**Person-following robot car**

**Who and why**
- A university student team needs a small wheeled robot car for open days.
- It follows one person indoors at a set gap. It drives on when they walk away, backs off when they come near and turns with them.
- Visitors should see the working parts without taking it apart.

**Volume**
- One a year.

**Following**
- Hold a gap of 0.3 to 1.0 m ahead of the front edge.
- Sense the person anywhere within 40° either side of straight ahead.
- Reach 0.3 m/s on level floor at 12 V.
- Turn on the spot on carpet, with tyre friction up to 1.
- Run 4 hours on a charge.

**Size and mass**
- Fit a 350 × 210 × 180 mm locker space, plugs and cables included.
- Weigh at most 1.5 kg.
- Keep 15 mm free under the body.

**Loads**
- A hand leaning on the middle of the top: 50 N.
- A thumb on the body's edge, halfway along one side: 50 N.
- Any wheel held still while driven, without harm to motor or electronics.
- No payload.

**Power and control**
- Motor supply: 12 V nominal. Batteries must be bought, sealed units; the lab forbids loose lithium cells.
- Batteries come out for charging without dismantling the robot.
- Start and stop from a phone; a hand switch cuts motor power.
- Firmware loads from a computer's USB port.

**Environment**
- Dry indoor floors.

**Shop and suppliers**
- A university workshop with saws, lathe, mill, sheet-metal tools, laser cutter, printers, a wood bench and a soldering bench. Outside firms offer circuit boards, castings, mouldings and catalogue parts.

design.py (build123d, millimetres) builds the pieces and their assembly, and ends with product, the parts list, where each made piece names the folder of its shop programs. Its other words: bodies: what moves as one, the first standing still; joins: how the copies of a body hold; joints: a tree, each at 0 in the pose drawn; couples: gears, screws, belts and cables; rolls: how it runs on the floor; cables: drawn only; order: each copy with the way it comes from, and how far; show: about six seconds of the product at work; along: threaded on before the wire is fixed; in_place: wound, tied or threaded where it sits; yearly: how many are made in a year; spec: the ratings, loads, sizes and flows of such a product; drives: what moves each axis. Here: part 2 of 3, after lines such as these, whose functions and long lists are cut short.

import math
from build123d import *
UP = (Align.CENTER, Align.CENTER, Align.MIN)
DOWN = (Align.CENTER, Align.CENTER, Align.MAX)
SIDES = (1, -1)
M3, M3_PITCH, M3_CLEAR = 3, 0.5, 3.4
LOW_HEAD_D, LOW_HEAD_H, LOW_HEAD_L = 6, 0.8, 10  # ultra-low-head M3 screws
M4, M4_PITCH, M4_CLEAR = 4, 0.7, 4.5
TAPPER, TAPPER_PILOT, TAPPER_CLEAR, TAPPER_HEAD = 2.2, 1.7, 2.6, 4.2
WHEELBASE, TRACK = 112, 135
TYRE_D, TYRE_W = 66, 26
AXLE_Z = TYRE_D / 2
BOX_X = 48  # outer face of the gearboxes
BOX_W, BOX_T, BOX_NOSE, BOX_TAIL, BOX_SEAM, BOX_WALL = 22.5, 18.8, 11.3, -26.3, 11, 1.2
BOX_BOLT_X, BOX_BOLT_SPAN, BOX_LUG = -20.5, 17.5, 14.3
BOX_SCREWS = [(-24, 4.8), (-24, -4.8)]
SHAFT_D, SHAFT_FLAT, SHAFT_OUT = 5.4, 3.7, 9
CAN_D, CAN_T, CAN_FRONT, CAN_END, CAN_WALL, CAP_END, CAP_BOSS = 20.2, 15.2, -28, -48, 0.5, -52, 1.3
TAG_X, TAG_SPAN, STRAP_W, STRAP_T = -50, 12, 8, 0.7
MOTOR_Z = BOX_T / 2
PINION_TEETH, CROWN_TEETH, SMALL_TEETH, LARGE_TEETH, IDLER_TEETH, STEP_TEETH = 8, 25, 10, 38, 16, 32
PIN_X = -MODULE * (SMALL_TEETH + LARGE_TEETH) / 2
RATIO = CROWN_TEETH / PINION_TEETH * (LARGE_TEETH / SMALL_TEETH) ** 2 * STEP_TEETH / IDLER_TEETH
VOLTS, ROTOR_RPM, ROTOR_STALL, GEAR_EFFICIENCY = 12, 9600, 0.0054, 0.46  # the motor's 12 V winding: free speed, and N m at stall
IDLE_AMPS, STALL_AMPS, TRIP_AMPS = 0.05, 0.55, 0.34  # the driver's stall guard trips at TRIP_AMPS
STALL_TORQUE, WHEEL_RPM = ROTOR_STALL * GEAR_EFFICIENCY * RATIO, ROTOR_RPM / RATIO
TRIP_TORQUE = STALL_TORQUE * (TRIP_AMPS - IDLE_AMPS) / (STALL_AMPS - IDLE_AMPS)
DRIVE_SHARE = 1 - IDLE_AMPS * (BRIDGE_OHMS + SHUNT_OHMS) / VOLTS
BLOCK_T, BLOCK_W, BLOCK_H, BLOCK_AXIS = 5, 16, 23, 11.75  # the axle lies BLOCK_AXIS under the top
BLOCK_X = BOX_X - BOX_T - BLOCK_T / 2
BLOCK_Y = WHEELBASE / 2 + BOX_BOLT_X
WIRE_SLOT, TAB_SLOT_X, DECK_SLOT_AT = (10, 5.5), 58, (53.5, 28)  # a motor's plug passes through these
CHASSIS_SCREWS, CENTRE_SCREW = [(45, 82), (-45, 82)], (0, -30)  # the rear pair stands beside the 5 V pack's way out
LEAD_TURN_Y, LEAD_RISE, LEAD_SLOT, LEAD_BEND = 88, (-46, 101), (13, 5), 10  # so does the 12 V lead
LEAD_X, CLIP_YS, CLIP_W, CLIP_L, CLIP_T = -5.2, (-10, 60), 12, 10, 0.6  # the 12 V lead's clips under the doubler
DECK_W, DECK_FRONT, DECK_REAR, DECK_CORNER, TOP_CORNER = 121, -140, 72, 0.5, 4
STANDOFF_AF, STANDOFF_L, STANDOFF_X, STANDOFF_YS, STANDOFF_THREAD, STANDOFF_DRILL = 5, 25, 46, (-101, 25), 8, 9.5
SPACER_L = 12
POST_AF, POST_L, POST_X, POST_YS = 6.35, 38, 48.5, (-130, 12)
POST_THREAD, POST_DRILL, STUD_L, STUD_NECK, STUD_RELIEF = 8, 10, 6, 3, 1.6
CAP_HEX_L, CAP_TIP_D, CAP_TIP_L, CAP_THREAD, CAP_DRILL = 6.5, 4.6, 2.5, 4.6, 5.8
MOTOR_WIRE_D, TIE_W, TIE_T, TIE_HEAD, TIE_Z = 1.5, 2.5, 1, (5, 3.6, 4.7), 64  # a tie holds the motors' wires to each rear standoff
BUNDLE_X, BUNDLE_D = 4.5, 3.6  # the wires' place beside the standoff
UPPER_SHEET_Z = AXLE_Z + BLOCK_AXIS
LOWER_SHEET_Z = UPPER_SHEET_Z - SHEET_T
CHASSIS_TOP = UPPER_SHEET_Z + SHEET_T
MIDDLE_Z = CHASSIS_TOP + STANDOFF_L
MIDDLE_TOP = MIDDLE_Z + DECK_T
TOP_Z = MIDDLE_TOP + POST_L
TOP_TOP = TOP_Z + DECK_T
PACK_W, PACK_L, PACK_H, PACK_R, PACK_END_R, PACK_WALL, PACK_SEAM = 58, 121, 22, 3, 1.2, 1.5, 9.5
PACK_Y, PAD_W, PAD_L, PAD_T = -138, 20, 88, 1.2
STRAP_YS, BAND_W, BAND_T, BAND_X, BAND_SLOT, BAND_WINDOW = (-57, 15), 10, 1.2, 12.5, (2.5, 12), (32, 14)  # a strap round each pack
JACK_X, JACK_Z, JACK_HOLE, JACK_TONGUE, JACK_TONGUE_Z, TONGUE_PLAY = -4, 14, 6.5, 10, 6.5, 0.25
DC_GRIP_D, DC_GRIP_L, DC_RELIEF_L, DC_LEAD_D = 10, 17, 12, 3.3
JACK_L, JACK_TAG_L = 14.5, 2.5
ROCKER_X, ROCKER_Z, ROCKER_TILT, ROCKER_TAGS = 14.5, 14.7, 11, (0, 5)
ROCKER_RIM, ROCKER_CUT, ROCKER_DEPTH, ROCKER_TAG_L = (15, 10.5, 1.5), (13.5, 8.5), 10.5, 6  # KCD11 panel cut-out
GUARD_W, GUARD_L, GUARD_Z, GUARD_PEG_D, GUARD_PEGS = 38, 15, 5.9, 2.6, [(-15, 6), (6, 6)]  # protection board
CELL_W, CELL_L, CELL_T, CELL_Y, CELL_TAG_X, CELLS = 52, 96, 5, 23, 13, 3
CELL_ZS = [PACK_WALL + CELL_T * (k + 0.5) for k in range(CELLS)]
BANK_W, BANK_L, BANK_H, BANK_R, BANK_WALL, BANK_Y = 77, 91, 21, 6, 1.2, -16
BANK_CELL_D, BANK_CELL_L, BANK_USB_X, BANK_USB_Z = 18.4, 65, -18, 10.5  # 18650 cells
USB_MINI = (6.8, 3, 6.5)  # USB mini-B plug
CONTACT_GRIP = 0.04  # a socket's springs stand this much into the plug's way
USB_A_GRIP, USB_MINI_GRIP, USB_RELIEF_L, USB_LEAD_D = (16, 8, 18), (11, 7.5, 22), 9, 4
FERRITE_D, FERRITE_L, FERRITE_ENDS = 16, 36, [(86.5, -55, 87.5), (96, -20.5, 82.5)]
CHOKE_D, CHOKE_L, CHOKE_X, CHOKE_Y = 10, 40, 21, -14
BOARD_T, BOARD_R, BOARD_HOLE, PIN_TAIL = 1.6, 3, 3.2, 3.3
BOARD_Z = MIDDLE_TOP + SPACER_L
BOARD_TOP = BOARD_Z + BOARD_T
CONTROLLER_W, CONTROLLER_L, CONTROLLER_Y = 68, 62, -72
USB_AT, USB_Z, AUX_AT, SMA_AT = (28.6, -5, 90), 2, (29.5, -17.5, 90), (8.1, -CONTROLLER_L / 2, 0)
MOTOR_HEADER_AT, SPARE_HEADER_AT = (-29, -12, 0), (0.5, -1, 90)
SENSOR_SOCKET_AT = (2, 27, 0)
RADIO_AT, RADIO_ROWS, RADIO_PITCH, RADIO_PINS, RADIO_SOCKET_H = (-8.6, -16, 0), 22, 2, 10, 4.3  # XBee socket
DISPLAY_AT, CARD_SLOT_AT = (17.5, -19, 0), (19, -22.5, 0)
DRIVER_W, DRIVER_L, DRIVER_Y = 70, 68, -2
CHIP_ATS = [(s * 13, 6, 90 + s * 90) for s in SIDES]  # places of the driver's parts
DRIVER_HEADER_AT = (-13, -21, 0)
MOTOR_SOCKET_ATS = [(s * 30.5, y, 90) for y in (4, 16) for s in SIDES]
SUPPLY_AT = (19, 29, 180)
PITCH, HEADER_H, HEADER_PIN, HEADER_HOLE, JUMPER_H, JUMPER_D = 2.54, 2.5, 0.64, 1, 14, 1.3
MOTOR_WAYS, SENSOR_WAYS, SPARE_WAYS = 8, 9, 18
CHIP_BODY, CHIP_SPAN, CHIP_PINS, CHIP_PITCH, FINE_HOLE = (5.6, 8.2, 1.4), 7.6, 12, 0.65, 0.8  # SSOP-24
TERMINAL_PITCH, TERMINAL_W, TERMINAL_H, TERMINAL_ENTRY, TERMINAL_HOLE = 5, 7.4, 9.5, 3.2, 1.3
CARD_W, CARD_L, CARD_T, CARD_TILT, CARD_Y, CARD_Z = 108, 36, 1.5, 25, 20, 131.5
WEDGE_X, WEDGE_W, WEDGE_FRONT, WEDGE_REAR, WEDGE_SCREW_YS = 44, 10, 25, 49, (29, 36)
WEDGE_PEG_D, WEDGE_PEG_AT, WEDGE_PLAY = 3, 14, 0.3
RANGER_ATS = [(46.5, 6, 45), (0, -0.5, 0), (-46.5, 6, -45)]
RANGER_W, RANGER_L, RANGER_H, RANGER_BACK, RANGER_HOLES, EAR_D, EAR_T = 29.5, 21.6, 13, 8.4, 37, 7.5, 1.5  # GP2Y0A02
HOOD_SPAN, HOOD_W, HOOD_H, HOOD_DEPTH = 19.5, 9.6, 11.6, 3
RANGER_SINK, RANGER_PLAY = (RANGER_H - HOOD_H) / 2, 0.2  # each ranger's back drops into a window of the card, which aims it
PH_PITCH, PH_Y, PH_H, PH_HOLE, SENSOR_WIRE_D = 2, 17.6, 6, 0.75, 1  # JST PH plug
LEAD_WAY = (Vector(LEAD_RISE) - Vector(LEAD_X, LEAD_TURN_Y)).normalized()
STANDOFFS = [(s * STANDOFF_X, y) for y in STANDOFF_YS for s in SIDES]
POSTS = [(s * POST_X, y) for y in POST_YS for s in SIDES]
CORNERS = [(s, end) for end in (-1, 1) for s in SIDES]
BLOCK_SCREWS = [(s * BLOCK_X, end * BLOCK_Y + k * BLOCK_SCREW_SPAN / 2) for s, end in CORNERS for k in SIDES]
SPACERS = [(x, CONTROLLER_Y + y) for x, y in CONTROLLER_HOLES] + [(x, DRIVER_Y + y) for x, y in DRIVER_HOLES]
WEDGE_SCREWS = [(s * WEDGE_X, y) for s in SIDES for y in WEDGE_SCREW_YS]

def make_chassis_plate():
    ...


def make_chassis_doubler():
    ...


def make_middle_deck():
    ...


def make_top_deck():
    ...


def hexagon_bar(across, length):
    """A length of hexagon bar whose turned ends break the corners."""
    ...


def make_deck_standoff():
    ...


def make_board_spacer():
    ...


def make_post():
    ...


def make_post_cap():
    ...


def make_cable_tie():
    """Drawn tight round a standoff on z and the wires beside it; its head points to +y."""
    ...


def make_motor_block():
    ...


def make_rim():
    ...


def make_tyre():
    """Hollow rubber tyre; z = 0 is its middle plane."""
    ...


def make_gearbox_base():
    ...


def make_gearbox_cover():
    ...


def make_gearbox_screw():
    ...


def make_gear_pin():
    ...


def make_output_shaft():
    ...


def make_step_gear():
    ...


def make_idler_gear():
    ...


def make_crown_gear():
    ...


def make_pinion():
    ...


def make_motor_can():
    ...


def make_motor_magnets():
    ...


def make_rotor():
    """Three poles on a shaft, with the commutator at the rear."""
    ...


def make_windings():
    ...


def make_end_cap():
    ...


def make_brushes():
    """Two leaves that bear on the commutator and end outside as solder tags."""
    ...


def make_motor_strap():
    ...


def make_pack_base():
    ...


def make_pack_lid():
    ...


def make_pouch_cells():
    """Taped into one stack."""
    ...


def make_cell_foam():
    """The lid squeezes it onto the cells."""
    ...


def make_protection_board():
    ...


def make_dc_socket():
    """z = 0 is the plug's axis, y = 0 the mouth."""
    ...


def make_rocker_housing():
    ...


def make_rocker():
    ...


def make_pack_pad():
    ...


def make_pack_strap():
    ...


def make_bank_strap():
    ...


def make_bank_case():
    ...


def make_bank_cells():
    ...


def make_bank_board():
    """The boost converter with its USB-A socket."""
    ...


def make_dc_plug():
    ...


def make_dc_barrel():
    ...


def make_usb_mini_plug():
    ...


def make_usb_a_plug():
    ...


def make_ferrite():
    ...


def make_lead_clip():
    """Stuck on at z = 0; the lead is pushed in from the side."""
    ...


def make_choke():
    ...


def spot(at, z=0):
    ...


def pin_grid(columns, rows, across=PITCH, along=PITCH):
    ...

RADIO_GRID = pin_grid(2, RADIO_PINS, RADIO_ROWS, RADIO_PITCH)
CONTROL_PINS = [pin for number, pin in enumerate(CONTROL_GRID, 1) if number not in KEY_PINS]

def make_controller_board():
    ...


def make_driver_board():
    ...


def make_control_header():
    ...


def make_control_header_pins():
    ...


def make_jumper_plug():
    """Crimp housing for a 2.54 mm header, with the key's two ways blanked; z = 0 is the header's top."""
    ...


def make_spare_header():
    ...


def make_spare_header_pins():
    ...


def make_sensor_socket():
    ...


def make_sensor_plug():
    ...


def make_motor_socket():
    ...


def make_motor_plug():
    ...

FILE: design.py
def terminal_housing(poles):
    """Screw terminal; the wires enter from -y."""
    half = TERMINAL_W / 2
    with BuildPart() as housing:
        with BuildSketch(Plane.YZ):
            Polygon((-half, 0), (half, 0), (half, 4.5), (half - 2, TERMINAL_H), (1.2 - half, TERMINAL_H), (-half, 6), align=None)
        extrude(amount=poles * TERMINAL_PITCH / 2, both=True)
        with Locations(*[(x, 1.5, TERMINAL_ENTRY) for x, _ in pin_grid(poles, 1, TERMINAL_PITCH)]):
            Box(3, TERMINAL_W, 3.4, align=(Align.CENTER, Align.MAX, Align.CENTER), mode=Mode.SUBTRACT)
        with Locations(*[(x, 0, TERMINAL_ENTRY) for x, _ in pin_grid(poles, 1, TERMINAL_PITCH)]):
            Cylinder(1.4, TERMINAL_H, align=UP, mode=Mode.SUBTRACT)
            Cylinder(0.5, TERMINAL_H, align=DOWN, mode=Mode.SUBTRACT)
    return housing.part


def terminal_clamps(poles):
    with BuildPart() as clamps:
        with Locations(*[(x, 0, TERMINAL_ENTRY) for x, _ in pin_grid(poles, 1, TERMINAL_PITCH)]):
            Box(3, 3, 3.4)
            Cylinder(1.35, 5, align=UP)
            Cylinder(0.5, TERMINAL_ENTRY + PIN_TAIL, align=DOWN)
        with Locations(*[(x, 0, TERMINAL_ENTRY + 5) for x, _ in pin_grid(poles, 1, TERMINAL_PITCH)]):
            Box(0.6, 3, 1.4, mode=Mode.SUBTRACT)
    return clamps.part


def make_supply_terminal():
    return terminal_housing(2)


def make_supply_clamps():
    return terminal_clamps(2)


def make_driver_chip():
    wide, long, high = CHIP_BODY
    with BuildPart() as chip:
        Box(wide, long, high, align=UP)
        chamfer(chip.faces().sort_by(Axis.Z)[-1].edges(), 0.2)
        with Locations((1 - wide / 2, long / 2 - 1, high)):
            Cylinder(0.4, 0.2, mode=Mode.SUBTRACT)  # dot at pin 1
        with Locations(*pin_grid(1, CHIP_PINS, along=CHIP_PITCH)):
            Box(CHIP_SPAN, 0.3, 0.2, align=UP)
    return chip.part


def make_radio_socket():
    with BuildPart() as socket:
        Box(2.4, RADIO_PINS * RADIO_PITCH + 0.4, RADIO_SOCKET_H, align=UP)
        with Locations(*pin_grid(1, RADIO_PINS, along=RADIO_PITCH)):
            Box(0.5, 0.4, PIN_TAIL, align=DOWN)
        with Locations(*[(x, y, RADIO_SOCKET_H) for x, y in pin_grid(1, RADIO_PINS, along=RADIO_PITCH)]):
            Box(0.5 - CONTACT_GRIP, 0.5 - CONTACT_GRIP, 3.5, align=DOWN, mode=Mode.SUBTRACT)
    return socket.part


def make_radio_carrier():
    """z = 0 is the sockets' top."""
    with BuildPart() as carrier:
        with BuildSketch(Plane.XY.offset(0.8)):
            Polygon((-12.2, 13), (-12.2, -10.5), (-7, -16), (7, -16), (12.2, -10.5), (12.2, 13), align=None)
        extrude(amount=1.2)
        with Locations(*[(s * RADIO_ROWS / 2, 0) for s in SIDES]):
            Box(2, RADIO_PINS * RADIO_PITCH, 0.8, align=UP)
        with Locations(*RADIO_GRID):
            Box(0.5, 0.5, 6)
    return carrier.part


def make_radio_module():
    with BuildPart() as module:
        with Locations((0, -3.2, 2)):
            Box(13.4, 25.8, 1, align=UP)
        with Locations((0, 0, 3)):
            Box(12, 18, 1.4, align=UP)  # screen
        with Locations(*[(x, -14, 3) for x, _ in pin_grid(6, 1, 1.4)]):
            Box(0.6, 3.6, 0.3, align=UP)  # printed aerial
    return module.part


def make_usb_socket():
    """USB mini-B; the mouth faces -y."""
    wide, high, deep = USB_MINI
    with BuildPart() as socket:
        with Locations((0, -5.9)):
            Box(wide + 0.9, 9, 2 * USB_Z, align=(Align.CENTER, Align.MIN, Align.MIN))
        with Locations(*[(0, y) for y in (-2.85, 2.6)]):
            Box(10, 1, 0.3, align=UP)
        with Locations((0, -5.9, USB_Z)):
            Box(wide - CONTACT_GRIP, deep - 0.5, high - CONTACT_GRIP, align=(Align.CENTER, Align.MIN, Align.CENTER), mode=Mode.SUBTRACT)
    return socket.part


def make_aerial_socket():
    """Edge-mounted SMA socket, 1/4-36; y = 0 is the board's edge."""
    with BuildPart() as socket:
        with BuildSketch(Plane.XZ):
            with Locations((0, 0.2)):
                Rectangle(6.4, 6.4)
        extrude(amount=1.6)
        with BuildSketch(Plane.XZ):
            with Locations((0, 0.2)):
                Circle(3.1)
        extrude(amount=9.5)
        with BuildSketch(Plane.XZ.offset(9.5)):
            with Locations((0, 0.2)):
                Circle(2.3)
                Circle(0.45, mode=Mode.SUBTRACT)
        extrude(amount=-2, mode=Mode.SUBTRACT)
        with Locations((-2.7, 0), (0, 0), (2.7, 0)):
            Box(0.9, 3.8, 0.8, align=(Align.CENTER, Align.MIN, Align.MIN))
        with Locations(*[(s * 2.7, 0, -BOARD_T) for s in SIDES]):
            Box(0.9, 3.8, 0.8, align=(Align.CENTER, Align.MIN, Align.MAX))
    return socket.part


def make_display():
    with BuildPart() as display:
        Box(12, 7, 2.8, align=UP)
        with Locations(*[(x, 0, 2.8) for x in (-3.6, 0, 3.6)]):
            Box(0.6, 2.8, 0.4, mode=Mode.SUBTRACT)
        with Locations(*[(x, y, 2.8) for x, y in pin_grid(2, 2, 3.6, 4)]):
            Box(2.8, 0.6, 0.4, mode=Mode.SUBTRACT)
    return display.part


def make_card_slot():
    """microSD holder; it hangs under the board."""
    with BuildPart() as slot:
        Box(12, 11.4, 1.5, align=DOWN)
        with Locations((0, -1, -0.7)):
            Box(11.2, 11.4, 0.9, mode=Mode.SUBTRACT)
    return slot.part


# ======== Rangers

CARD = Location((0, CARD_Y, CARD_Z), (-CARD_TILT, 0, 0))


def make_sensor_card():
    with BuildPart() as card:
        with BuildSketch():
            with Locations((0, CARD_L / 2)):
                RectangleRounded(CARD_W, CARD_L, 2)
            with Locations(*[(s * WEDGE_X, WEDGE_PEG_AT) for s in SIDES]):
                Circle((WEDGE_PEG_D + WEDGE_PLAY) / 2, mode=Mode.SUBTRACT)
            with Locations(*[spot(at) * Pos(0, RANGER_L - RANGER_BACK / 2) for at in RANGER_ATS]):
                Rectangle(RANGER_W + RANGER_PLAY, RANGER_BACK + RANGER_PLAY, mode=Mode.SUBTRACT)
        extrude(amount=-CARD_T)
    return card.part


def make_card_wedge():
    """z = 0 is the top deck's upper face."""
    under_card = Plane(Pos(0, 0, -TOP_TOP) * CARD).offset(-CARD_T)
    with BuildPart() as wedge:
        with Locations((0, WEDGE_FRONT)):
            Box(WEDGE_W, WEDGE_REAR - WEDGE_FRONT, CARD_Z - TOP_TOP, align=(Align.CENTER, Align.MIN, Align.MIN))
        fillet(wedge.edges().filter_by(Axis.Z), 1)
        split(bisect_by=under_card, keep=Keep.BOTTOM)
        with Locations(under_card.location * Pos(0, WEDGE_PEG_AT)):
            Cylinder(WEDGE_PEG_D / 2, CARD_T - 0.2, align=UP)
        with Locations(*[(0, y) for y in WEDGE_SCREW_YS]):
            Cylinder(TAPPER_PILOT / 2, 5.5, align=UP, mode=Mode.SUBTRACT)
    return wedge.part


HOODS = [(s * HOOD_SPAN / 2, RANGER_H / 2) for s in SIDES]


def make_ranger_case():
    """It looks along -y from y = 0; its back stands on z = 0."""
    with BuildPart() as case:
        with Locations((0, RANGER_L)):
            Box(RANGER_W, RANGER_BACK, RANGER_H, align=(Align.CENTER, Align.MAX, Align.MIN))
        with BuildSketch(Plane.XZ):
            with Locations(*HOODS):
                RectangleRounded(HOOD_W, HOOD_H, 2)
        extrude(amount=RANGER_BACK - RANGER_L)
        with Locations((0, HOOD_DEPTH, RANGER_SINK)):
            Box(HOOD_SPAN - HOOD_W + 4, RANGER_L - HOOD_DEPTH - 1, 8, align=(Align.CENTER, Align.MIN, Align.MIN))  # web between the hoods
        with BuildSketch(Plane.XZ.offset(-RANGER_L)):
            with Locations((0, RANGER_H / 2)):
                SlotCenterToCenter(RANGER_HOLES, EAR_D)
                with GridLocations(RANGER_HOLES, 0, 2, 1):
                    Circle(1.6, mode=Mode.SUBTRACT)
        extrude(amount=EAR_T)
        with BuildSketch(Plane.XZ):
            with Locations(*HOODS):
                RectangleRounded(HOOD_W - 2, HOOD_H - 2, 1.2)
        extrude(amount=-HOOD_DEPTH, mode=Mode.SUBTRACT)
        with BuildSketch(Plane.XZ):  # light tunnels
            with Locations(*HOODS):
                Circle(3)
        extrude(amount=2 - RANGER_L, mode=Mode.SUBTRACT)
        with Locations((0, RANGER_L - 1.5, 1)):  # room for the board
            Box(RANGER_W - 2, 1.2, RANGER_H - 2, align=(Align.CENTER, Align.MAX, Align.MIN), mode=Mode.SUBTRACT)
    return case.part


def make_ranger_lenses():
    with BuildPart() as lenses:
        with BuildSketch(Plane.XY):
            with BuildLine():
                Polyline((3.6, -0.6), (3.6, 0), (0, 0), (0, -2))
                RadiusArc((0, -2), (3.6, -0.6), -5.4)
            make_face()
        revolve(axis=Axis.Y)
    with BuildPart() as pair:
        with Locations(*[(x, HOOD_DEPTH, z) for x, z in HOODS]):
            add(lenses.part)
    return pair.part


def make_ranger_board():
    """With the emitter and the position-sensing detector."""
    with BuildPart() as board:
        with Locations((0, RANGER_L - 1.5, 1)):
            Box(RANGER_W - 2, 1.2, RANGER_H - 2, align=(Align.CENTER, Align.MAX, Align.MIN))
        with Locations(*[(x, RANGER_L - 2.7, z) for x, z in HOODS]):
            Box(4, 2, 3.5, align=(Align.CENTER, Align.MAX, Align.CENTER))
    return board.part


def make_ranger_socket():
    with BuildPart() as socket:
        with Locations((0, PH_Y, RANGER_H)):
            Box(7.9, 4.6, PH_H - 1, align=UP)
        with Locations((0, PH_Y, RANGER_H + 1)):
            Box(6.8 - CONTACT_GRIP, 3.4 - CONTACT_GRIP, PH_H, align=UP, mode=Mode.SUBTRACT)
    return socket.part


def make_ranger_plug():
    with BuildPart() as plug:
        with Locations((0, PH_Y, RANGER_H + 1)):
            Box(6.8, 3.4, PH_H - 1, align=UP)
        with Locations((0, PH_Y, RANGER_H + PH_H)):
            Box(7.9, 4.4, 1, align=DOWN)
    return plug.part


# ======== Screws and nuts

def domed_screw(d, length, head, high, rim, flat, socket):
    """Button head with a hexagon socket, or (socket = 0) pan head with a cross recess."""
    with BuildPart() as screw:
        with BuildSketch(Plane.XZ):
            with BuildLine():
                Polyline((flat / 2, high), (0, high), (0, -length), (0.38 * d, -length), (d / 2, 0.12 * d - length), (d / 2, 0), (head / 2, 0), (head / 2, rim))
                RadiusArc((head / 2, rim), (flat / 2, high), -head / 2)
            make_face()
        revolve(axis=Axis.Z)
        with BuildSketch(Plane.XY.offset(high)):
            if socket:
                RegularPolygon(socket / 2, 6, major_radius=False)
            else:
                Rectangle(0.9 * d, 0.2 * d)
                Rectangle(0.2 * d, 0.9 * d)
        extrude(amount=-0.6 * high, mode=Mode.SUBTRACT)
    return screw.part


def make_low_head_screw():
    with BuildPart() as screw:
        Cylinder(M3 / 2, LOW_HEAD_L, align=DOWN)
        chamfer(screw.edges().sort_by(Axis.Z)[0], 0.3)
        Cylinder(LOW_HEAD_D / 2, LOW_HEAD_H, align=UP)
        chamfer(screw.edges().sort_by(Axis.Z)[-1], 0.3)
        with BuildSketch(Plane.XY.offset(LOW_HEAD_H)):
            RegularPolygon(0.75, 6, major_radius=False)
        extrude(amount=-2, mode=Mode.SUBTRACT)
    return screw.part


def make_deck_screw():
    return domed_screw(M3, 6, 5.7, 1.65, 0.3, 2.5, 2)


def make_chassis_screw():
    return domed_screw(M3, 10, 5.7, 1.65, 0.3, 2.5, 2)


def make_post_screw():
    return domed_screw(M4, 8, 7.6, 2.2, 0.35, 3.2, 2.5)


def make_motor_bolt():
    return domed_screw(M3, 30, 5.6, 2.4, 1.1, 3.2, 0)


def make_short_tapper():
    return domed_screw(TAPPER, 6.5, TAPPER_HEAD, 1.8, 0.9, 2.6, 0)


def make_nut():
    with BuildPart() as nut:
        add(hexagon_bar(5.5, 2.4))
        Hole(M3 / 2)
    return nut.part


# ======== Places

def flipped(x, y, z):
    return Location((x, y, z), (180, 0, 0))


def facing(origin, way, across=(1, 0, 0)):
    return Plane(origin, x_dir=across, z_dir=way).location


WHEELS = ["front left", "front right", "rear left", "rear right"]
DRIVES = [facing((s * (BOX_X - BOX_T), end * WHEELBASE / 2, AXLE_Z), (s, 0, 0), (0, end, 0)) for s, end in CORNERS]
RIMS = [facing((s * (TRACK - TYRE_W) / 2, end * WHEELBASE / 2, AXLE_Z), (s, 0, 0), (0, end, 0)) for s, end in CORNERS]
BOLTS = [drive * Pos(BOX_BOLT_X, k * BOX_BOLT_SPAN / 2) for drive in DRIVES for k in SIDES]
PACK = Pos(0, PACK_Y, CHASSIS_TOP + PAD_T)
BANK = Pos(0, BANK_Y, CHASSIS_TOP + PAD_T)
SWITCH = PACK * facing((ROCKER_X, 0, ROCKER_Z), (0, -1, 0), (-1, 0, 0))
ROCKER_PIVOT = SWITCH * Pos(0, 0, ROCKER_RIM[2] / 3)
JACK = PACK * Pos(JACK_X, PACK_WALL + 0.3, JACK_Z)
DC_PLUG = PACK * facing((JACK_X, 0, JACK_Z), (0, -1, 0))
CONTROLLER = Pos(0, CONTROLLER_Y, BOARD_TOP)
DRIVER = Pos(0, DRIVER_Y, BOARD_TOP)
RADIO = CONTROLLER * spot(RADIO_AT, RADIO_SOCKET_H)
USB_MINI_PLUG = CONTROLLER * facing((CONTROLLER_W / 2 + 1, USB_AT[1], USB_Z), (1, 0, 0), (0, 1, 0))
USB_A_PLUG = BANK * facing((BANK_USB_X, BANK_L + 2, BANK_USB_Z), (0, 1, 0))
FERRITE_WAY = (Vector(FERRITE_ENDS[1]) - Vector(FERRITE_ENDS[0])).normalized()
FERRITE = Plane((Vector(FERRITE_ENDS[0]) + Vector(FERRITE_ENDS[1])) / 2, z_dir=FERRITE_WAY).location
MOTOR_SOCKETS = [DRIVER * spot(at) for at in MOTOR_SOCKET_ATS]
TIES = [facing((s * STANDOFF_X, STANDOFF_YS[1], TIE_Z), (0, 0, -s), (s, 0, 0)) for s in SIDES]
CHOKE_Z = MIDDLE_TOP + CHOKE_D / 2
RANGERS = [CARD * spot(at, -RANGER_SINK) for at in RANGER_ATS]

if __name__ == "__main__":
    gearbox_base, gearbox_cover, gearbox_screw, gear_pin = make_gearbox_base(), make_gearbox_cover(), make_gearbox_screw(), make_gear_pin()
    output_shaft, step_gear, idler_gear, crown_gear, pinion = make_output_shaft(), make_step_gear(), make_idler_gear(), make_crown_gear(), make_pinion()
    can, magnets, rotor, windings = make_motor_can(), make_motor_magnets(), make_rotor(), make_windings()
    end_cap, brushes, strap, block, rim, tyre = make_end_cap(), make_brushes(), make_motor_strap(), make_motor_block(), make_rim(), make_tyre()
    standoff, spacer, post, cap, wedge, pad = make_deck_standoff(), make_board_spacer(), make_post(), make_post_cap(), make_card_wedge(), make_pack_pad()
    deck_screw, chassis_screw, post_screw = make_deck_screw(), make_chassis_screw(), make_post_screw()
    bolt, nut, low_head_screw, clip = make_motor_bolt(), make_nut(), make_low_head_screw(), make_lead_clip()
    tapper, tie = make_short_tapper(), make_cable_tie()
    supply_terminal, supply_clamps, motor_socket, motor_plug = make_supply_terminal(), make_supply_clamps(), make_motor_socket(), make_motor_plug()
    header, header_pin_set, jumper_plug = make_control_header(), make_control_header_pins(), make_jumper_plug()
    chip, radio_socket = make_driver_chip(), make_radio_socket()
    ranger_case, lenses, ranger_board, ranger_socket, ranger_plug = make_ranger_case(), make_ranger_lenses(), make_ranger_board(), make_ranger_socket(), make_ranger_plug()
    supply_places = [CONTROLLER * spot(AUX_AT), DRIVER * spot(SUPPLY_AT)]
    assembly = Compound(children=[
        Pos(0, 0, UPPER_SHEET_Z) * make_chassis_plate(),  # Chassis plate-1
        Pos(0, 0, LOWER_SHEET_Z) * make_chassis_doubler(),  # Chassis doubler-1
        Pos(0, 0, MIDDLE_Z) * make_middle_deck(),  # Middle deck-1
        Pos(0, 0, TOP_Z) * make_top_deck(),  # Top deck-1
        *[flipped(x, y, LOWER_SHEET_Z) * chassis_screw for x, y in CHASSIS_SCREWS],  # Chassis screw
        *[Pos(x, y, CHASSIS_TOP) * nut for x, y in CHASSIS_SCREWS],  # Chassis nut
        Pos(*CENTRE_SCREW, CHASSIS_TOP) * low_head_screw,  # Centre screw-1
        flipped(*CENTRE_SCREW, LOWER_SHEET_Z) * nut,  # Chassis nut-3
        *[Pos(x, y, CHASSIS_TOP) * standoff for x, y in STANDOFFS],  # Deck standoff
        *[flipped(x, y, LOWER_SHEET_Z) * low_head_screw for x, y in STANDOFFS[:2]],  # Nose screw
        *[flipped(x, y, UPPER_SHEET_Z) * chassis_screw for x, y in STANDOFFS[2:]],  # Standoff screw
        *[Pos(x, y, MIDDLE_TOP) * deck_screw for x, y in STANDOFFS],  # Deck screw
        *[Pos(x, y, MIDDLE_TOP) * spacer for x, y in SPACERS],  # Board spacer
        *[flipped(x, y, MIDDLE_Z) * deck_screw for x, y in SPACERS],  # Spacer screw
        *[Pos(x, y, BOARD_TOP) * deck_screw for x, y in SPACERS],  # Board screw
        *[Pos(x, y, MIDDLE_TOP) * post for x, y in POSTS],  # Post
        *[flipped(x, y, MIDDLE_Z) * post_screw for x, y in POSTS],  # Post screw
        *[Pos(x, y, TOP_TOP) * cap for x, y in POSTS],  # Post cap
        *[drive * gearbox_base for drive in DRIVES],  # Gearbox base
        *[drive * gearbox_cover for drive in DRIVES],  # Gearbox cover
        *[drive * Pos(x, y, BOX_T - 1.4) * gearbox_screw for drive in DRIVES for x, y in BOX_SCREWS],  # Gearbox screw
        *[drive * Pos(PIN_X, 0, MOTOR_Z) * gear_pin for drive in DRIVES],  # Gear pin
        *[drive * output_shaft for drive in DRIVES],  # Output shaft
        *[drive * Pos(PIN_X, 0) * step_gear for drive in DRIVES],  # Step gear
        *[drive * idler_gear for drive in DRIVES],  # Idler gear
        *[drive * Pos(PIN_X, 0) * crown_gear for drive in DRIVES],  # Crown gear
        *[drive * pinion for drive in DRIVES],  # Pinion
        *[drive * rotor for drive in DRIVES],  # Rotor
        *[drive * windings for drive in DRIVES],  # Windings
        *[drive * can for drive in DRIVES],  # Motor can
        *[drive * magnets for drive in DRIVES],  # Motor magnets
        *[drive * end_cap for drive in DRIVES],  # End cap
        *[drive * brushes for drive in DRIVES],  # Brushes
        *[drive * strap for drive in DRIVES],  # Motor strap
        *[Pos(s * BLOCK_X, end * BLOCK_Y, UPPER_SHEET_Z) * block for s, end in CORNERS],  # Motor block
        *[place * Pos(0, 0, BOX_T) * bolt for place in BOLTS],  # Motor bolt
        *[place * flipped(0, 0, -BLOCK_T) * nut for place in BOLTS],  # Motor nut
        *[Pos(x, y, CHASSIS_TOP) * low_head_screw for x, y in BLOCK_SCREWS],  # Block screw
        *[place * rim for place in RIMS],  # Rim
        *[facing((s * TRACK / 2, end * WHEELBASE / 2, AXLE_Z), (1, 0, 0), (0, 1, 0)) * tyre for s, end in CORNERS],  # Tyre
        *[Pos(0, y, CHASSIS_TOP) * pad for y in (PACK_Y + PAD_L / 2 + 2, BANK_Y + BANK_L / 2)],  # Pack pad
        PACK * make_pack_base(),  # Pack base-1
        PACK * make_pack_lid(),  # Pack lid-1
        PACK * Pos(0, CELL_Y + CELL_L / 2, CELL_ZS[-1] + CELL_T / 2) * make_cell_foam(),  # Cell foam-1
        PACK * make_pouch_cells(),  # Pouch cells-1
        PACK * Pos(0, 0, GUARD_Z) * make_protection_board(),  # Protection board-1
        JACK * make_dc_socket(),  # DC socket-1
        SWITCH * make_rocker_housing(),  # Switch housing-1
        ROCKER_PIVOT * Rot(0, -ROCKER_TILT, 0) * make_rocker(),  # Switch rocker-1
        Pos(0, STRAP_YS[0], CHASSIS_TOP + PAD_T) * make_pack_strap(),  # Pack strap-1
        Pos(0, STRAP_YS[1], CHASSIS_TOP + PAD_T) * make_bank_strap(),  # Bank strap-1
        DC_PLUG * make_dc_plug(),  # DC plug-1
        DC_PLUG * make_dc_barrel(),  # DC barrel-1
        *[Pos(LEAD_X, y, LOWER_SHEET_Z) * clip for y in CLIP_YS],  # Lead clip
        *[place * tie for place in TIES],  # Cable tie
        BANK * make_bank_case(),  # Bank case-1
        BANK * facing((0, BANK_WALL, BANK_H / 2), (0, 1, 0)) * make_bank_cells(),  # Bank cells-1
        BANK * make_bank_board(),  # Bank board-1
        USB_A_PLUG * make_usb_a_plug(),  # USB A plug-1
        USB_MINI_PLUG * make_usb_mini_plug(),  # USB mini plug-1
        FERRITE * make_ferrite(),  # Ferrite-1
        facing((CHOKE_X, CHOKE_Y, CHOKE_Z), (0, 1, 0)) * make_choke(),  # Choke-1
        Pos(0, CONTROLLER_Y, BOARD_Z) * make_controller_board(),  # Controller board-1
        CONTROLLER * spot(USB_AT) * make_usb_socket(),  # USB socket-1
        CONTROLLER * spot(SMA_AT) * make_aerial_socket(),  # Aerial socket-1
        CONTROLLER * spot(DISPLAY_AT) * make_display(),  # Display-1
        CONTROLLER * spot(CARD_SLOT_AT, -BOARD_T) * make_card_slot(),  # Card slot-1
        *[CONTROLLER * spot(RADIO_AT) * Pos(s * RADIO_ROWS / 2, 0) * radio_socket for s in SIDES],  # Radio socket
        RADIO * make_radio_carrier(),  # Radio carrier-1
        RADIO * make_radio_module(),  # Radio module-1
        CONTROLLER * spot(MOTOR_HEADER_AT) * header,  # Motor header-1
        CONTROLLER * spot(MOTOR_HEADER_AT) * header_pin_set,  # Motor header pins-1
        CONTROLLER * spot(MOTOR_HEADER_AT, HEADER_H) * jumper_plug,  # Motor jumper plug-1
        CONTROLLER * spot(SPARE_HEADER_AT) * make_spare_header(),  # Spare header-1
        CONTROLLER * spot(SPARE_HEADER_AT) * make_spare_header_pins(),  # Spare header pins-1
        CONTROLLER * spot(SENSOR_SOCKET_AT) * make_sensor_socket(),  # Sensor socket-1
        CONTROLLER * spot(SENSOR_SOCKET_AT) * make_sensor_plug(),  # Sensor plug-1
        Pos(0, DRIVER_Y, BOARD_Z) * make_driver_board(),  # Driver board-1
        *[place * supply_terminal for place in supply_places],  # Supply terminal
        *[place * supply_clamps for place in supply_places],  # Supply clamps
        *[place * motor_socket for place in MOTOR_SOCKETS],  # Motor socket
        *[place * motor_plug for place in MOTOR_SOCKETS],  # Motor plug
        *[DRIVER * spot(at) * chip for at in CHIP_ATS],  # Driver chip
        DRIVER * spot(DRIVER_HEADER_AT) * header,  # Driver header-1
        DRIVER * spot(DRIVER_HEADER_AT) * header_pin_set,  # Driver header pins-1
        DRIVER * spot(DRIVER_HEADER_AT, HEADER_H) * jumper_plug,  # Driver jumper plug-1
        *[Pos(s * WEDGE_X, 0, TOP_TOP) * wedge for s in SIDES],  # Card wedge
        *[flipped(x, y, TOP_Z) * tapper for x, y in WEDGE_SCREWS],  # Wedge screw
        CARD * make_sensor_card(),  # Sensor card-1
        *[place * ranger_case for place in RANGERS],  # Ranger case
        *[place * lenses for place in RANGERS],  # Ranger lenses
        *[place * ranger_board for place in RANGERS],  # Ranger board
        *[place * ranger_socket for place in RANGERS],  # Ranger socket
        *[place * ranger_plug for place in RANGERS],  # Ranger plug
    ])


# ======== Wiring

def point(place, x=0, y=0, z=0):
    return (place * Pos(x, y, z)).position


def way(place, x, y, z):
    return point(place, x, y, z) - place.position


def wire(d, finish, *corners):
    """A lead that runs from corner to corner, each rounded as widely as its neighbours allow."""
    spots = [Vector(c) for c in corners]
    legs = [b - a for a, b in zip(spots, spots[1:])]
    turns = [0, *(math.tan(math.radians(a.get_angle(b)) / 2) for a, b in zip(legs, legs[1:])), 0]
    through = [(spots[0], legs[0])]
    for k in range(1, len(legs)):
        trim = min(legs[k - 1].length * turns[k] / (turns[k] + turns[k - 1]), legs[k].length * turns[k] / (turns[k] + turns[k + 1]))
        through += [(spots[k] - legs[k - 1].normalized() * trim, legs[k - 1]), (spots[k] + legs[k].normalized() * trim, legs[k])]
    through.append((spots[-1], legs[-1]))
    kept = [a for a, b in zip(through, through[1:]) if (a[0] - b[0]).length > 0.5] + through[-1:]
    kept[0] = through[0]
    return {"d": d, "finish": finish, "through": [["frame", list(at), list(heading.normalized())] for at, heading in kept]}


def supply_lead():
    """From the pack's plug round the nose, back under the chassis and up to the driver's supply terminal."""
    start, low = point(DC_PLUG, 0, 0, DC_GRIP_L + DC_RELIEF_L), LOWER_SHEET_Z - CLIP_T - DC_LEAD_D / 2
    terminal, high, rise = DRIVER * spot(SUPPLY_AT), BOARD_TOP + TERMINAL_ENTRY, Vector(*LEAD_RISE, low)
    fork = Vector(SUPPLY_AT[0], 52, high)
    sheath = wire(DC_LEAD_D, "black rubber", start, start + (0, -11, 0), (-25.5, -176, 56), (-31, -153, low), (-26, -130, low), (LEAD_X, -60, low),
                  (LEAD_X, CLIP_YS[1] + CLIP_L, low), (LEAD_X, LEAD_TURN_Y, low), rise - LEAD_WAY * LEAD_BEND, rise, (*LEAD_RISE, high), (fork.X, 72, high), fork)
    cores = [wire(1.4, colour, fork + (-k * 0.7, 0, 0), fork + (-k * 0.7, -6, 0), point(terminal, k * TERMINAL_PITCH / 2, -12, TERMINAL_ENTRY), point(terminal, k * TERMINAL_PITCH / 2, -1.5, TERMINAL_ENTRY))
             for k, colour in zip((-1, 1), ("red plastic", "black plastic"))]
    return [sheath, *cores]


def usb_lead():
    """From the controller through both ferrites to the 5 V pack; its spare length lies under the driver board."""
    start, end = point(USB_MINI_PLUG, 0, 0, USB_MINI_GRIP[2] + USB_RELIEF_L), point(USB_A_PLUG, 0, 0, USB_A_GRIP[2] + USB_RELIEF_L)
    first = FERRITE.position + FERRITE_WAY * ((start.Y - FERRITE.position.Y) / FERRITE_WAY.Y)
    return [wire(USB_LEAD_D, "black rubber", start, first, FERRITE_ENDS[1], FERRITE.position + FERRITE_WAY * 34, (76, 32, 79), (64, 62, 79), (57, 94, 80),
                 (CHOKE_X, 94, 82), (CHOKE_X, 60, CHOKE_Z), (CHOKE_X, -56, CHOKE_Z), (-16, -56, CHOKE_Z), (-16, 50, CHOKE_Z), (-24, 90, CHOKE_Z + 2),
                 (-46, 124, 72), (end.X, 124, end.Z), end)]

def motor_wires():
    """From each motor's tags up through the side tab to the tie on the rear standoff, and through the middle deck to its own keyed plug."""
    wires, (slot_x, slot_y) = [], DECK_SLOT_AT
    for drive, socket, (side, end) in zip(DRIVES, MOTOR_SOCKETS, CORNERS):
        tags = sorted((point(drive, TAG_X, k * TAG_SPAN / 2, BOX_T) for k in SIDES), key=lambda tag: -tag.Z)
        for k, tag, colour in zip((-1, 1), tags, ("red plastic", "black plastic")):
            across, along = k * MOTOR_WIRE_D / 2, end * MOTOR_WIRE_D / 2
            tab, tie = (side * (TAB_SLOT_X - 2 + across), along), (side * (STANDOFF_X + BUNDLE_X + across), STANDOFF_YS[1] + along)
            deck, pole = (side * (slot_x + across), slot_y + along), point(socket, k * PH_PITCH / 2, 0, PH_H + 2)
            arch = pole.Z + 6.5 - 2 * along + across
            wires.append(wire(MOTOR_WIRE_D, colour, tag, (*tab, tag.Z), (*tab, CHASSIS_TOP), (*tab, CHASSIS_TOP + 5 - 1.5 * along), (*tie, TIE_Z - 7 - 1.5 * along),
                              (*tie, TIE_Z - TIE_W / 2), (*tie, TIE_Z + 3), (*deck, MIDDLE_TOP + 1), (*deck, arch), (pole.X, pole.Y, arch), pole))
    return wires


def jumpers():
    """Three control lines for each motor, the stall guard's line and a ground, pin to pin."""
    wires, top, roof = [], HEADER_H + JUMPER_H, TOP_Z - 1.2
    colours = ["grey", "red", "yellow", "yellow", "white", "blue", "black", "white", "blue", "yellow", "yellow", "white", "red", "red"]
    for (x, y), colour in zip(CONTROL_PINS, colours):
        row, k = int(x > 0), round(y / PITCH + (MOTOR_WAYS - 1) / 2)
        a, b = point(CONTROLLER * spot(MOTOR_HEADER_AT), x, y, top), point(DRIVER * spot(DRIVER_HEADER_AT), x, y, top)
        bulge, sag, arch = -58 + k + 2 * row, 93 + 1.4 * (k % 3) + 3 * row, b.Z + (3 + row) * JUMPER_D
        wires.append(wire(JUMPER_D, colour + " plastic", a, (a.X, a.Y, roof - 1.4 + 1.4 * row), (-46, a.Y + 2, roof - 3 + 2 * row - k % 2), (bulge, -72 + k, 100 + k % 3),
                          (-44 + k / 2, b.Y - 24, sag), (-36, b.Y, 103 + 2 * row), (b.X - 10, b.Y, arch), (b.X, b.Y, arch), b))
    return wires


def sensor_wires():
    """They arch over the rangers, curl round the top deck's rear edge and run forward under it.

    Seen from its lenses with the socket up, a ranger has 5 V (red) on the left, ground (black) in the middle and its output (white) on the right.
    """
    wires = []
    arches = [((12, 52, 157), (-4, 70, 138)), ((-14, 50, 157), (-20, 70, 136)), ((-32, 62, 154), (-28, 74, 134))]
    for n, (ranger, (crown, fall)) in enumerate(zip(RANGERS, arches)):
        for k, colour in enumerate(("red", "black", "white")):
            a = point(ranger, (k - 1) * PH_PITCH, PH_Y, RANGER_H + PH_H)
            b = point(CONTROLLER * spot(SENSOR_SOCKET_AT), (2 - 3 * n + k) * PH_PITCH, 0, PH_H + 2)
            step, lane, under = Vector(1.2 * (k - 1), 0.8 * (k - 1), 0.6 * (k - 1)), fall[0] + 1.3 * (k - 1), TOP_Z - 5.6 - 1.1 * (k < 2)
            wires.append(wire(SENSOR_WIRE_D, colour + " plastic", a, a + way(ranger, 0, 0, 9), Vector(crown) + step, Vector(fall) + step,
                              (lane, DECK_REAR + 16, 120), (lane, DECK_REAR + 12, under), (b.X / 2, 20, under), (b.X, b.Y + 25, b.Z + 5), (b.X, b.Y, b.Z + 5), b))
    return wires


def pack_wires():
    """Three cells in series, with their taps to the protection board; plus runs from the board through the rocker to the socket's centre pin, minus through the socket's foot."""
    tag = lambda side, cell, lift=0: point(PACK, side * CELL_TAG_X, CELL_Y - 1.5, CELL_ZS[cell] + lift)
    pad = lambda x, z=GUARD_Z + BOARD_T: point(PACK, x, GUARD_L, z)
    switch = [point(SWITCH, x, 0, 1 - ROCKER_DEPTH - ROCKER_TAG_L) for x in ROCKER_TAGS]
    links = [(tag(1, 0), tag(1, 1), "white"), (tag(-1, 1), tag(-1, 2), "white"), (tag(1, 1), pad(17), "yellow"), (tag(-1, 1), pad(-17), "blue"),
             (tag(-1, 0), pad(-CELL_TAG_X, GUARD_Z), "black"), (tag(1, 2), pad(CELL_TAG_X - 1), "red"),
             (pad(ROCKER_X), switch[0], "red"), (switch[1], point(JACK, 0, JACK_L + JACK_TAG_L), "red")]
    return [wire(1, colour + " plastic", a, b) for a, b, colour in links]


# ======== The product

def named(piece, *numbers):
    return [f"{piece}-{n}" for n in numbers]


def every(piece, count):
    return named(piece, *range(1, count + 1))


def put(copies, come_from=(0, 0, 1), travel=30):
    return {"put": [copies] if isinstance(copies, str) else copies, "from": list(come_from), "travel": travel}


def made(folder, material, finish, **more):
    return {"folder": folder, "material": material, "finish": finish, **more}


def bought(name, material, finish, grams, **more):
    return {"bought": name, "material": material, "finish": finish, "grams": grams, **more}


def thread(d, pitch, start, end, male=False):
    return {"male": male, "d": d, "pitch": pitch, "from": [0, 0, start], "to": [0, 0, end]}


def low_head():
    return bought(f"ultra-low-head socket screw M3x{LOW_HEAD_L}, head {LOW_HEAD_D} x {LOW_HEAD_H}", "steel", "zinc steel", 0.6, threads=[thread(M3, M3_PITCH, 0, -LOW_HEAD_L, True)])


GEAR_MOTOR = f"TT gear motor with 1:{RATIO:.0f} spur gearbox, {VOLTS} V winding, {WHEEL_RPM:.0f} rpm, {STALL_AMPS} A at stall"
WHEEL = f"TT wheel {TYRE_D} x {TYRE_W}, moulded rim with rubber tyre, for a {SHAFT_D} shaft with flats {SHAFT_FLAT} apart"
POWER_BANK = "USB power bank 5 V 1 A, 10000 mAh, four 18650 cells with protection and thermistor"
BATTERY = "sealed lithium battery pack 12 V 1 A, 3800 mAh, with protection board, thermistor, rocker switch and DC socket 5.5 x 2.1"
BAND = f"double-sided hook-and-loop strap {BAND_W} x 250"
CONTROL_HEADER = "pin header 2x8, 2.54 mm pitch, straight, with two pins pulled as a key"
CONTROL_PLUG = "crimp plug housing 2x8 with contacts and two keying pegs, 2.54 mm pitch, 3 A"
SPARE_HEADER = f"pin header 1x{SPARE_WAYS}, 2.54 mm pitch, straight"
RANGER = "infrared distance sensor Sharp GP2Y0A02YK0F, 20 to 150 cm, 5 V 33 mA"
BLUETOOTH = "Bluetooth serial module RN42-XV for an XBee socket, 3.3 V 30 mA"
DC_LEAD = "DC plug 5.5 x 2.1, moulded on a two-core lead, 3 A"
MOTOR_PIECES = ["Gearbox base", "Gearbox cover", "Gear pin", "Output shaft", "Step gear", "Idler gear", "Crown gear", "Pinion", "Rotor", "Windings",
                "Motor can", "Motor magnets", "End cap", "Brushes", "Motor strap"]
BELOW, AHEAD, BEHIND = (0, 0, -1), (0, -1, 0), (0, 1, 0)
PACK_PARTS = ["Pack base-1", "Pack lid-1", "Cell foam-1", "Pouch cells-1", "Protection board-1", "DC socket-1", "Switch housing-1", "Switch rocker-1"]

# A wheel gives 0.056 N m steadily, and 0.13 before the stall guard trips. Turning on the spot asks 0.054 N m of it at a friction of 0.8, and 0.067 at 1;
# with the pack down to 9 V it stalls at 0.16 N m.
bodies, joints, couples, drives, drive_steps = {"frame": []}, [], [], [], []
for n, (wheel, drive, (side, _)) in enumerate(zip(WHEELS, DRIVES, CORNERS), 1):
    train = [(wheel, ["Output shaft", "Rim", "Tyre"], (0, 0, MOTOR_Z), (0, 0, side)),
             (wheel + " step gear", ["Step gear"], (PIN_X, 0, 15), (0, 0, side)),
             (wheel + " idler", ["Idler gear"], (0, 0, 8), (0, 0, side)),
             (wheel + " crown", ["Crown gear"], (PIN_X, 0, 6), (0, 0, side)),
             (wheel + " rotor", ["Rotor", "Windings", "Pinion"], (CAN_FRONT, 0, MOTOR_Z), (side, 0, 0))]
    for name, pieces, at, axis in train:
        bodies[name] = [f"{piece}-{n}" for piece in pieces]
        joints.append({"name": name, "type": "hinge", "on": "frame", "moves": name, "at": list(point(drive, *at)), "axis": list(way(drive, *axis))})
    meshes = [("Step gear", "Output shaft", LARGE_TEETH / SMALL_TEETH), ("Idler gear", "Step gear", STEP_TEETH / IDLER_TEETH),
              ("Crown gear", "Idler gear", LARGE_TEETH / SMALL_TEETH), ("Pinion", "Crown gear", CROWN_TEETH / PINION_TEETH)]
    for slow, fast, (small, large, ratio) in zip(train, train[1:], meshes):
        couples.append({"follows": fast[0], "drive": slow[0], "ratio": -ratio, "between": [f"{small}-{n}", f"{large}-{n}"], "unit": True})
    drives.append({"joint": wheel, "by": [f"Motor can-{n}", f"Rotor-{n}"], "rated": STALL_TORQUE / 4, "peak": TRIP_TORQUE, "speed": WHEEL_RPM * 6 * DRIVE_SHARE})
    pair = (2 * n - 1, 2 * n)
    drive_steps += [
        {"group": wheel + " drive", "steps": [
            {"put": [f"{piece}-{n}" for piece in MOTOR_PIECES] + named("Gearbox screw", *pair)}, put(f"Motor block-{n}", (-side, 0, 0)),
            put(named("Motor bolt", *pair), (side, 0, 0), 35), put(named("Motor nut", *pair), (-side, 0, 0), 12)]},
        put(f"@{wheel} drive", BELOW), put(named("Block screw", *pair))]
bodies["rocker"] = ["Switch rocker-1"]
joints.append({"name": "rocker", "type": "hinge", "on": "frame", "moves": "rocker", "at": list(ROCKER_PIVOT.position), "axis": list(way(SWITCH, 0, 1, 0)), "range": [0, 2 * ROCKER_TILT]})

ON_CONTROLLER = ["USB socket-1", "Aerial socket-1", "Display-1", "Card slot-1", "Radio socket-1", "Radio socket-2",
                 "Motor header pins-1", "Spare header pins-1", "Sensor socket-1", "Supply clamps-1"]
ON_DRIVER = ["Supply clamps-2", *every("Motor socket", 4), *every("Driver chip", 2), "Driver header pins-1"]

product = {
    "name": "Four-wheeled follower robot",
    "yearly": 1,  # a student team's one-off
    "pieces": {
        "Chassis plate": made("chassis_plate", "acrylic", "clear"),
        "Chassis doubler": made("chassis_doubler", "acrylic", "clear"),
        "Middle deck": made("middle_deck", "acrylic", "clear"),
        "Top deck": made("top_deck", "acrylic", "clear"),
        "Motor block": made("motor_block", "aluminium 6061-T6", "aluminium"),
        "Sensor card": made("sensor_card", "ABS", "white plastic"),
        "Card wedge": made("card_wedge", "PETG", "black plastic"),
        "Controller board": made("controller_board", "FR4", "#7d1a22 plastic"),
        "Driver board": made("driver_board", "FR4", "#c98a52 plastic"),
        "Deck standoff": bought(f"hexagon standoff M3 x {STANDOFF_L}, female-female, {STANDOFF_AF} across flats, aluminium", "aluminium", "aluminium", 1.1,
                                threads=[thread(M3, M3_PITCH, 0, STANDOFF_THREAD), thread(M3, M3_PITCH, STANDOFF_L, STANDOFF_L - STANDOFF_THREAD)]),
        "Board spacer": bought(f"hexagon standoff M3 x {SPACER_L}, female-female, {STANDOFF_AF} across flats, aluminium", "aluminium", "aluminium", 0.5, threads=[thread(M3, M3_PITCH, 0, SPACER_L)]),
        "Post": bought(f"male-female hexagon standoff M4 x {POST_L} + {STUD_L}, {POST_AF} across flats, stainless", "stainless steel", "stainless steel", 10,
                       threads=[thread(M4, M4_PITCH, POST_L + STUD_RELIEF, POST_L + STUD_L, True), thread(M4, M4_PITCH, 0, POST_THREAD)]),
        "Post cap": bought(f"hexagon swage standoff M4 x {CAP_HEX_L}, {POST_AF} across flats, as a cap nut", "steel", "blackened steel", 1.6, threads=[thread(M4, M4_PITCH, 0, CAP_THREAD)]),
        "Rim": bought(WHEEL, "abs", "#e6cf2e plastic", 16),
        "Tyre": bought(WHEEL, "rubber", "black rubber", 19),
        "Gearbox base": bought(GEAR_MOTOR, "abs", "#e6cf2e plastic", 4),
        "Gearbox cover": bought(GEAR_MOTOR, "abs", "#e6cf2e plastic", 3),
        "Gearbox screw": bought(GEAR_MOTOR, "steel", "zinc steel", 0.3),
        "Gear pin": bought(GEAR_MOTOR, "steel", "steel", 0.4),
        "Output shaft": bought(GEAR_MOTOR, "acetal", "white plastic", 1.6),
        "Step gear": bought(GEAR_MOTOR, "acetal", "white plastic", 0.7),
        "Idler gear": bought(GEAR_MOTOR, "acetal", "white plastic", 1.3),
        "Crown gear": bought(GEAR_MOTOR, "acetal", "white plastic", 0.5),
        "Pinion": bought(GEAR_MOTOR, "acetal", "white plastic", 0.1),
        "Rotor": bought(GEAR_MOTOR, "steel", "steel", 5.5),
        "Windings": bought(GEAR_MOTOR, "copper", "copper", 1.8),
        "Motor can": bought(GEAR_MOTOR, "steel", "zinc steel", 5.3),
        "Motor magnets": bought(GEAR_MOTOR, "ferrite", "dark grey", 4.4),
        "End cap": bought(GEAR_MOTOR, "nylon", "black plastic", 0.6),
        "Brushes": bought(GEAR_MOTOR, "phosphor bronze", "copper", 0.1),
        "Motor strap": bought(GEAR_MOTOR, "pvc", "clear", 0.4, flexible=True),
        "Pack pad": bought(f"self-adhesive non-slip rubber strip {PAD_W} x {PAD_L} x {PAD_T}", "rubber", "black rubber", 2.5),
        "Pack strap": bought(BAND, "nylon", "black plastic", 1.5, flexible=True),
        "Bank strap": bought(BAND, "nylon", "black plastic", 1.5, flexible=True),
        "Pack base": bought(BATTERY, "abs", "black plastic", 15),
        "Pack lid": bought(BATTERY, "abs", "black plastic", 16),
        "Cell foam": bought(BATTERY, "foam", "dark grey", 1),
        "Pouch cells": bought(BATTERY, "cells in aluminium foil", "aluminium", 64 * CELLS),
        "Protection board": bought(BATTERY, "FR4", "green plastic", 2.5),
        "DC socket": bought(BATTERY, "pbt", "black plastic", 1.6),
        "Switch housing": bought(BATTERY, "pa66", "black plastic", 1.4),
        "Switch rocker": bought(BATTERY, "pa66", "black plastic", 0.5),
        "DC plug": bought(DC_LEAD, "pvc", "black plastic", 3),
        "DC barrel": bought(DC_LEAD, "brass", "nickel", 1.5),
        "Lead clip": bought("self-adhesive cable clip for a 3.3 mm lead", "nylon", "white plastic", 0.2),
        "Cable tie": bought("cable tie 2.5 x 100, nylon, 80 N", "pa66", "black plastic", 0.3, flexible=True),
        "Bank case": bought(POWER_BANK, "abs", "black plastic", 28),
        "Bank cells": bought(POWER_BANK, "cells in steel cans", "blue plastic", 184),
        "Bank board": bought(POWER_BANK, "FR4", "green plastic", 10),
        "USB A plug": bought("USB-A plug of a ferrite-loaded mini-B lead, 1 A", "pvc", "black plastic", 7),
        "USB mini plug": bought("USB mini-B plug of a ferrite-loaded lead, 1 A", "pvc", "black plastic", 4),
        "Ferrite": bought("ferrite sleeve 16 x 36, moulded on a 4 mm cable", "ferrite", "black plastic", 18),
        "Choke": bought("ferrite sleeve 10 x 40, moulded on a 4 mm cable", "ferrite", "black plastic", 9),
        "USB socket": bought("USB mini-B socket for boards, 1 A", "brass, nickel-plated", "nickel", 0.8),
        "Aerial socket": bought("SMA socket, edge mount, 50 ohms", "brass, gold-plated", "gold", 2.2),
        "Display": bought("seven-segment LED display KCSC02, surface mount", "tinned contacts in plastic", "white plastic", 0.4),
        "Card slot": bought("microSD card holder for boards", "brass, nickel-plated", "nickel", 0.4),
        "Radio socket": bought("pin socket 1x10, 2 mm pitch", "tinned brass contacts in plastic", "black plastic", 0.4),
        "Radio carrier": bought(BLUETOOTH, "FR4", "#9c2027 plastic", 2.5),
        "Radio module": bought(BLUETOOTH, "FR4", "#12736e plastic", 1.3),
        "Motor header": bought(CONTROL_HEADER, "pbt", "black plastic", 0.3),
        "Motor header pins": bought(CONTROL_HEADER, "brass", "tin", 0.6),
        "Motor jumper plug": bought(CONTROL_PLUG, "pbt", "black plastic", 2),
        "Spare header": bought(SPARE_HEADER, "pbt", "black plastic", 0.4),
        "Spare header pins": bought(SPARE_HEADER, "brass", "tin", 0.8),
        "Sensor socket": bought("JST PH socket for boards, 9 ways, 2 mm pitch", "tinned brass contacts in plastic", "white plastic", 0.6),
        "Sensor plug": bought("JST PH plug, 9 ways, 2 mm pitch", "pa66", "white plastic", 0.6),
        "Driver header": bought(CONTROL_HEADER, "pbt", "black plastic", 0.3),
        "Driver header pins": bought(CONTROL_HEADER, "brass", "tin", 0.6),
        "Driver jumper plug": bought(CONTROL_PLUG, "pbt", "black plastic", 2),
        "Supply terminal": bought("screw terminal block, 2 poles, 5 mm pitch, 10 A", "pa66", "#3fb56f plastic", 0.6),
        "Supply clamps": bought("screw terminal block, 2 poles, 5 mm pitch, 10 A", "brass, tinned", "tin", 1.1),
        "Motor socket": bought("JST PH socket for boards, 2 ways, 2 mm pitch, 2 A", "tinned brass contacts in plastic", "white plastic", 0.2),
        "Motor plug": bought("JST PH plug, 2 ways, 2 mm pitch, 2 A", "pa66", "white plastic", 0.15),
        "Driver chip": bought("dual MOSFET H-bridge TB6612FNG, SSOP-24, 15 V, 1.2 A a channel", "tinned contacts in epoxy", "black plastic", 0.15),
        "Ranger case": bought(RANGER, "abs", "black plastic", 3.2),
        "Ranger lenses": bought(RANGER, "acrylic", "#2b2438 plastic", 0.2),
        "Ranger board": bought(RANGER, "FR4", "#8a5a2b plastic", 1),
        "Ranger socket": bought(RANGER, "pa66", "white plastic", 0.3),
        "Ranger plug": bought("JST PH plug, 3 ways, 2 mm pitch", "pa66", "white plastic", 0.2),
        "Chassis screw": {"bought": "ISO7380 M3x10"},
        "Chassis nut": {"bought": "ISO4032 M3"},
        "Nose screw": low_head(),
        "Centre screw": low_head(),
        "Standoff screw": {"bought": "ISO7380 M3x10"},
        "Deck screw": {"bought": "ISO7380 M3x6", "finish": "blackened steel"},
        "Spacer screw": {"bought": "ISO7380 M3x6", "finish": "blackened steel"},
        "Board screw": {"bought": "ISO7380 M3x6", "finish": "blackened steel"},
        "Post screw": {"bought": "ISO7380 M4x8", "finish": "zinc steel"},
        "Motor bolt": {"bought": "ISO7045 M3x30", "finish": "blackened steel"},
        "Motor nut": {"bought": "ISO4032 M3"},
        "Block screw": low_head(),
        "Wedge screw": {"bought": "TAPPING 2.2x6.5"},
    },
    "bodies": bodies,
    "joins": [
        *[[f"Rim-{n}", f"Output shaft-{n}", "press"] for n in range(1, 5)],
        # Each pack lies loose on its pad under a strap; with the strap undone from below, one slides out at the nose and the other at the tail
        *[[pad, "Chassis plate-1", "glue"] for pad in every("Pack pad", 2)],
        ["Pack strap-1", "Chassis plate-1", "tie"], ["Pack strap-1", "Pack lid-1", "tie"], ["Bank strap-1", "Chassis plate-1", "tie"], ["Bank strap-1", "Bank case-1", "tie"],
        *[[f"Cable tie-{n}", f"Deck standoff-{n + 2}", "tie"] for n in (1, 2)],
        *[[clip, "Chassis doubler-1", "glue"] for clip in every("Lead clip", 2)],
        ["Cell foam-1", "Pack lid-1", "glue"],
        *[[part, "Controller board-1", "solder"] for part in ON_CONTROLLER], *[[part, "Driver board-1", "solder"] for part in ON_DRIVER],
        *[[f"{kind} header-1", f"{kind} header pins-1", "press"] for kind in ("Motor", "Spare", "Driver")],
        *[["Sensor card-1", wedge, "glue"] for wedge in every("Card wedge", 2)], *[[case, "Sensor card-1", "glue"] for case in every("Ranger case", 3)],
        ["DC barrel-1", "DC socket-1", "press"], ["USB A plug-1", "Bank board-1", "press"], ["USB mini plug-1", "USB socket-1", "press"],
        *[["Radio carrier-1", socket, "press"] for socket in every("Radio socket", 2)],
        ["Motor jumper plug-1", "Motor header pins-1", "press"], ["Sensor plug-1", "Sensor socket-1", "press"],
        ["Driver jumper plug-1", "Driver header pins-1", "press"], *[[f"Motor plug-{n}", f"Motor socket-{n}", "press"] for n in range(1, 5)],
        *[[f"Ranger plug-{n}", f"Ranger socket-{n}", "press"] for n in (1, 2, 3)],
    ],
    "joints": joints,
    "couples": couples,
    "drives": drives,
    "rolls": {"along": list(AHEAD), "wheels": [[wheel, f"Tyre-{n}"] for n, wheel in enumerate(WHEELS, 1)]},
    # 12 V rail, 12.6 V full and 9 V empty: three cells > protection board > rocker (the stop) > DC socket and plug > supply lead > driver J1 > 1.1 A resettable fuse > both TB6612, and a regulator for their logic.
    #   It gives 0.35 A rolling straight, 0.8 A turning on carpet, and 2.2 A for half a second if all four wheels are blocked. Starts are ramped.
    #   Left motors: U1 > keyed plugs J2 and J4 > a red and a black wire each. Right motors: U2 > J3 and J5. A motor takes 0.55 A stalled, on a channel of 1.2 A; a chip then loses 0.3 W.
    #   Stall guard: each motor has a shunt, and a mean of 0.34 A in any one switches both bridges off within a second. The controller reads that on J6 and halts until it is started again.
    # 5 V rail, 1 A: power bank > USB lead > controller J1 > the rangers (3 x 33 mA), the USB-serial bridge and the 3.3 V regulator. The grounds join through the jumpers.
    # 3.3 V rail, 0.2 A: the controller's regulator > LPC1758 and its clock, radio, card slot, display. With the USB lead in a computer, the boot button loads firmware through the bridge; a TVS array at J1 guards both data lines.
    # Each motor has an enable (pulse width, pulled low) and two direction lines: controller J6 > keyed jumpers > driver J6. It brakes by shorting; there are no encoders.
    # Rangers: supply, ground and output on three wires each > one keyed plug on controller J7 > analogue inputs 3 to 5. The phone's stop command comes by the radio.
    "cables": [*supply_lead(), *usb_lead(), *motor_wires(), *jumpers(), *sensor_wires(), *pack_wires()],
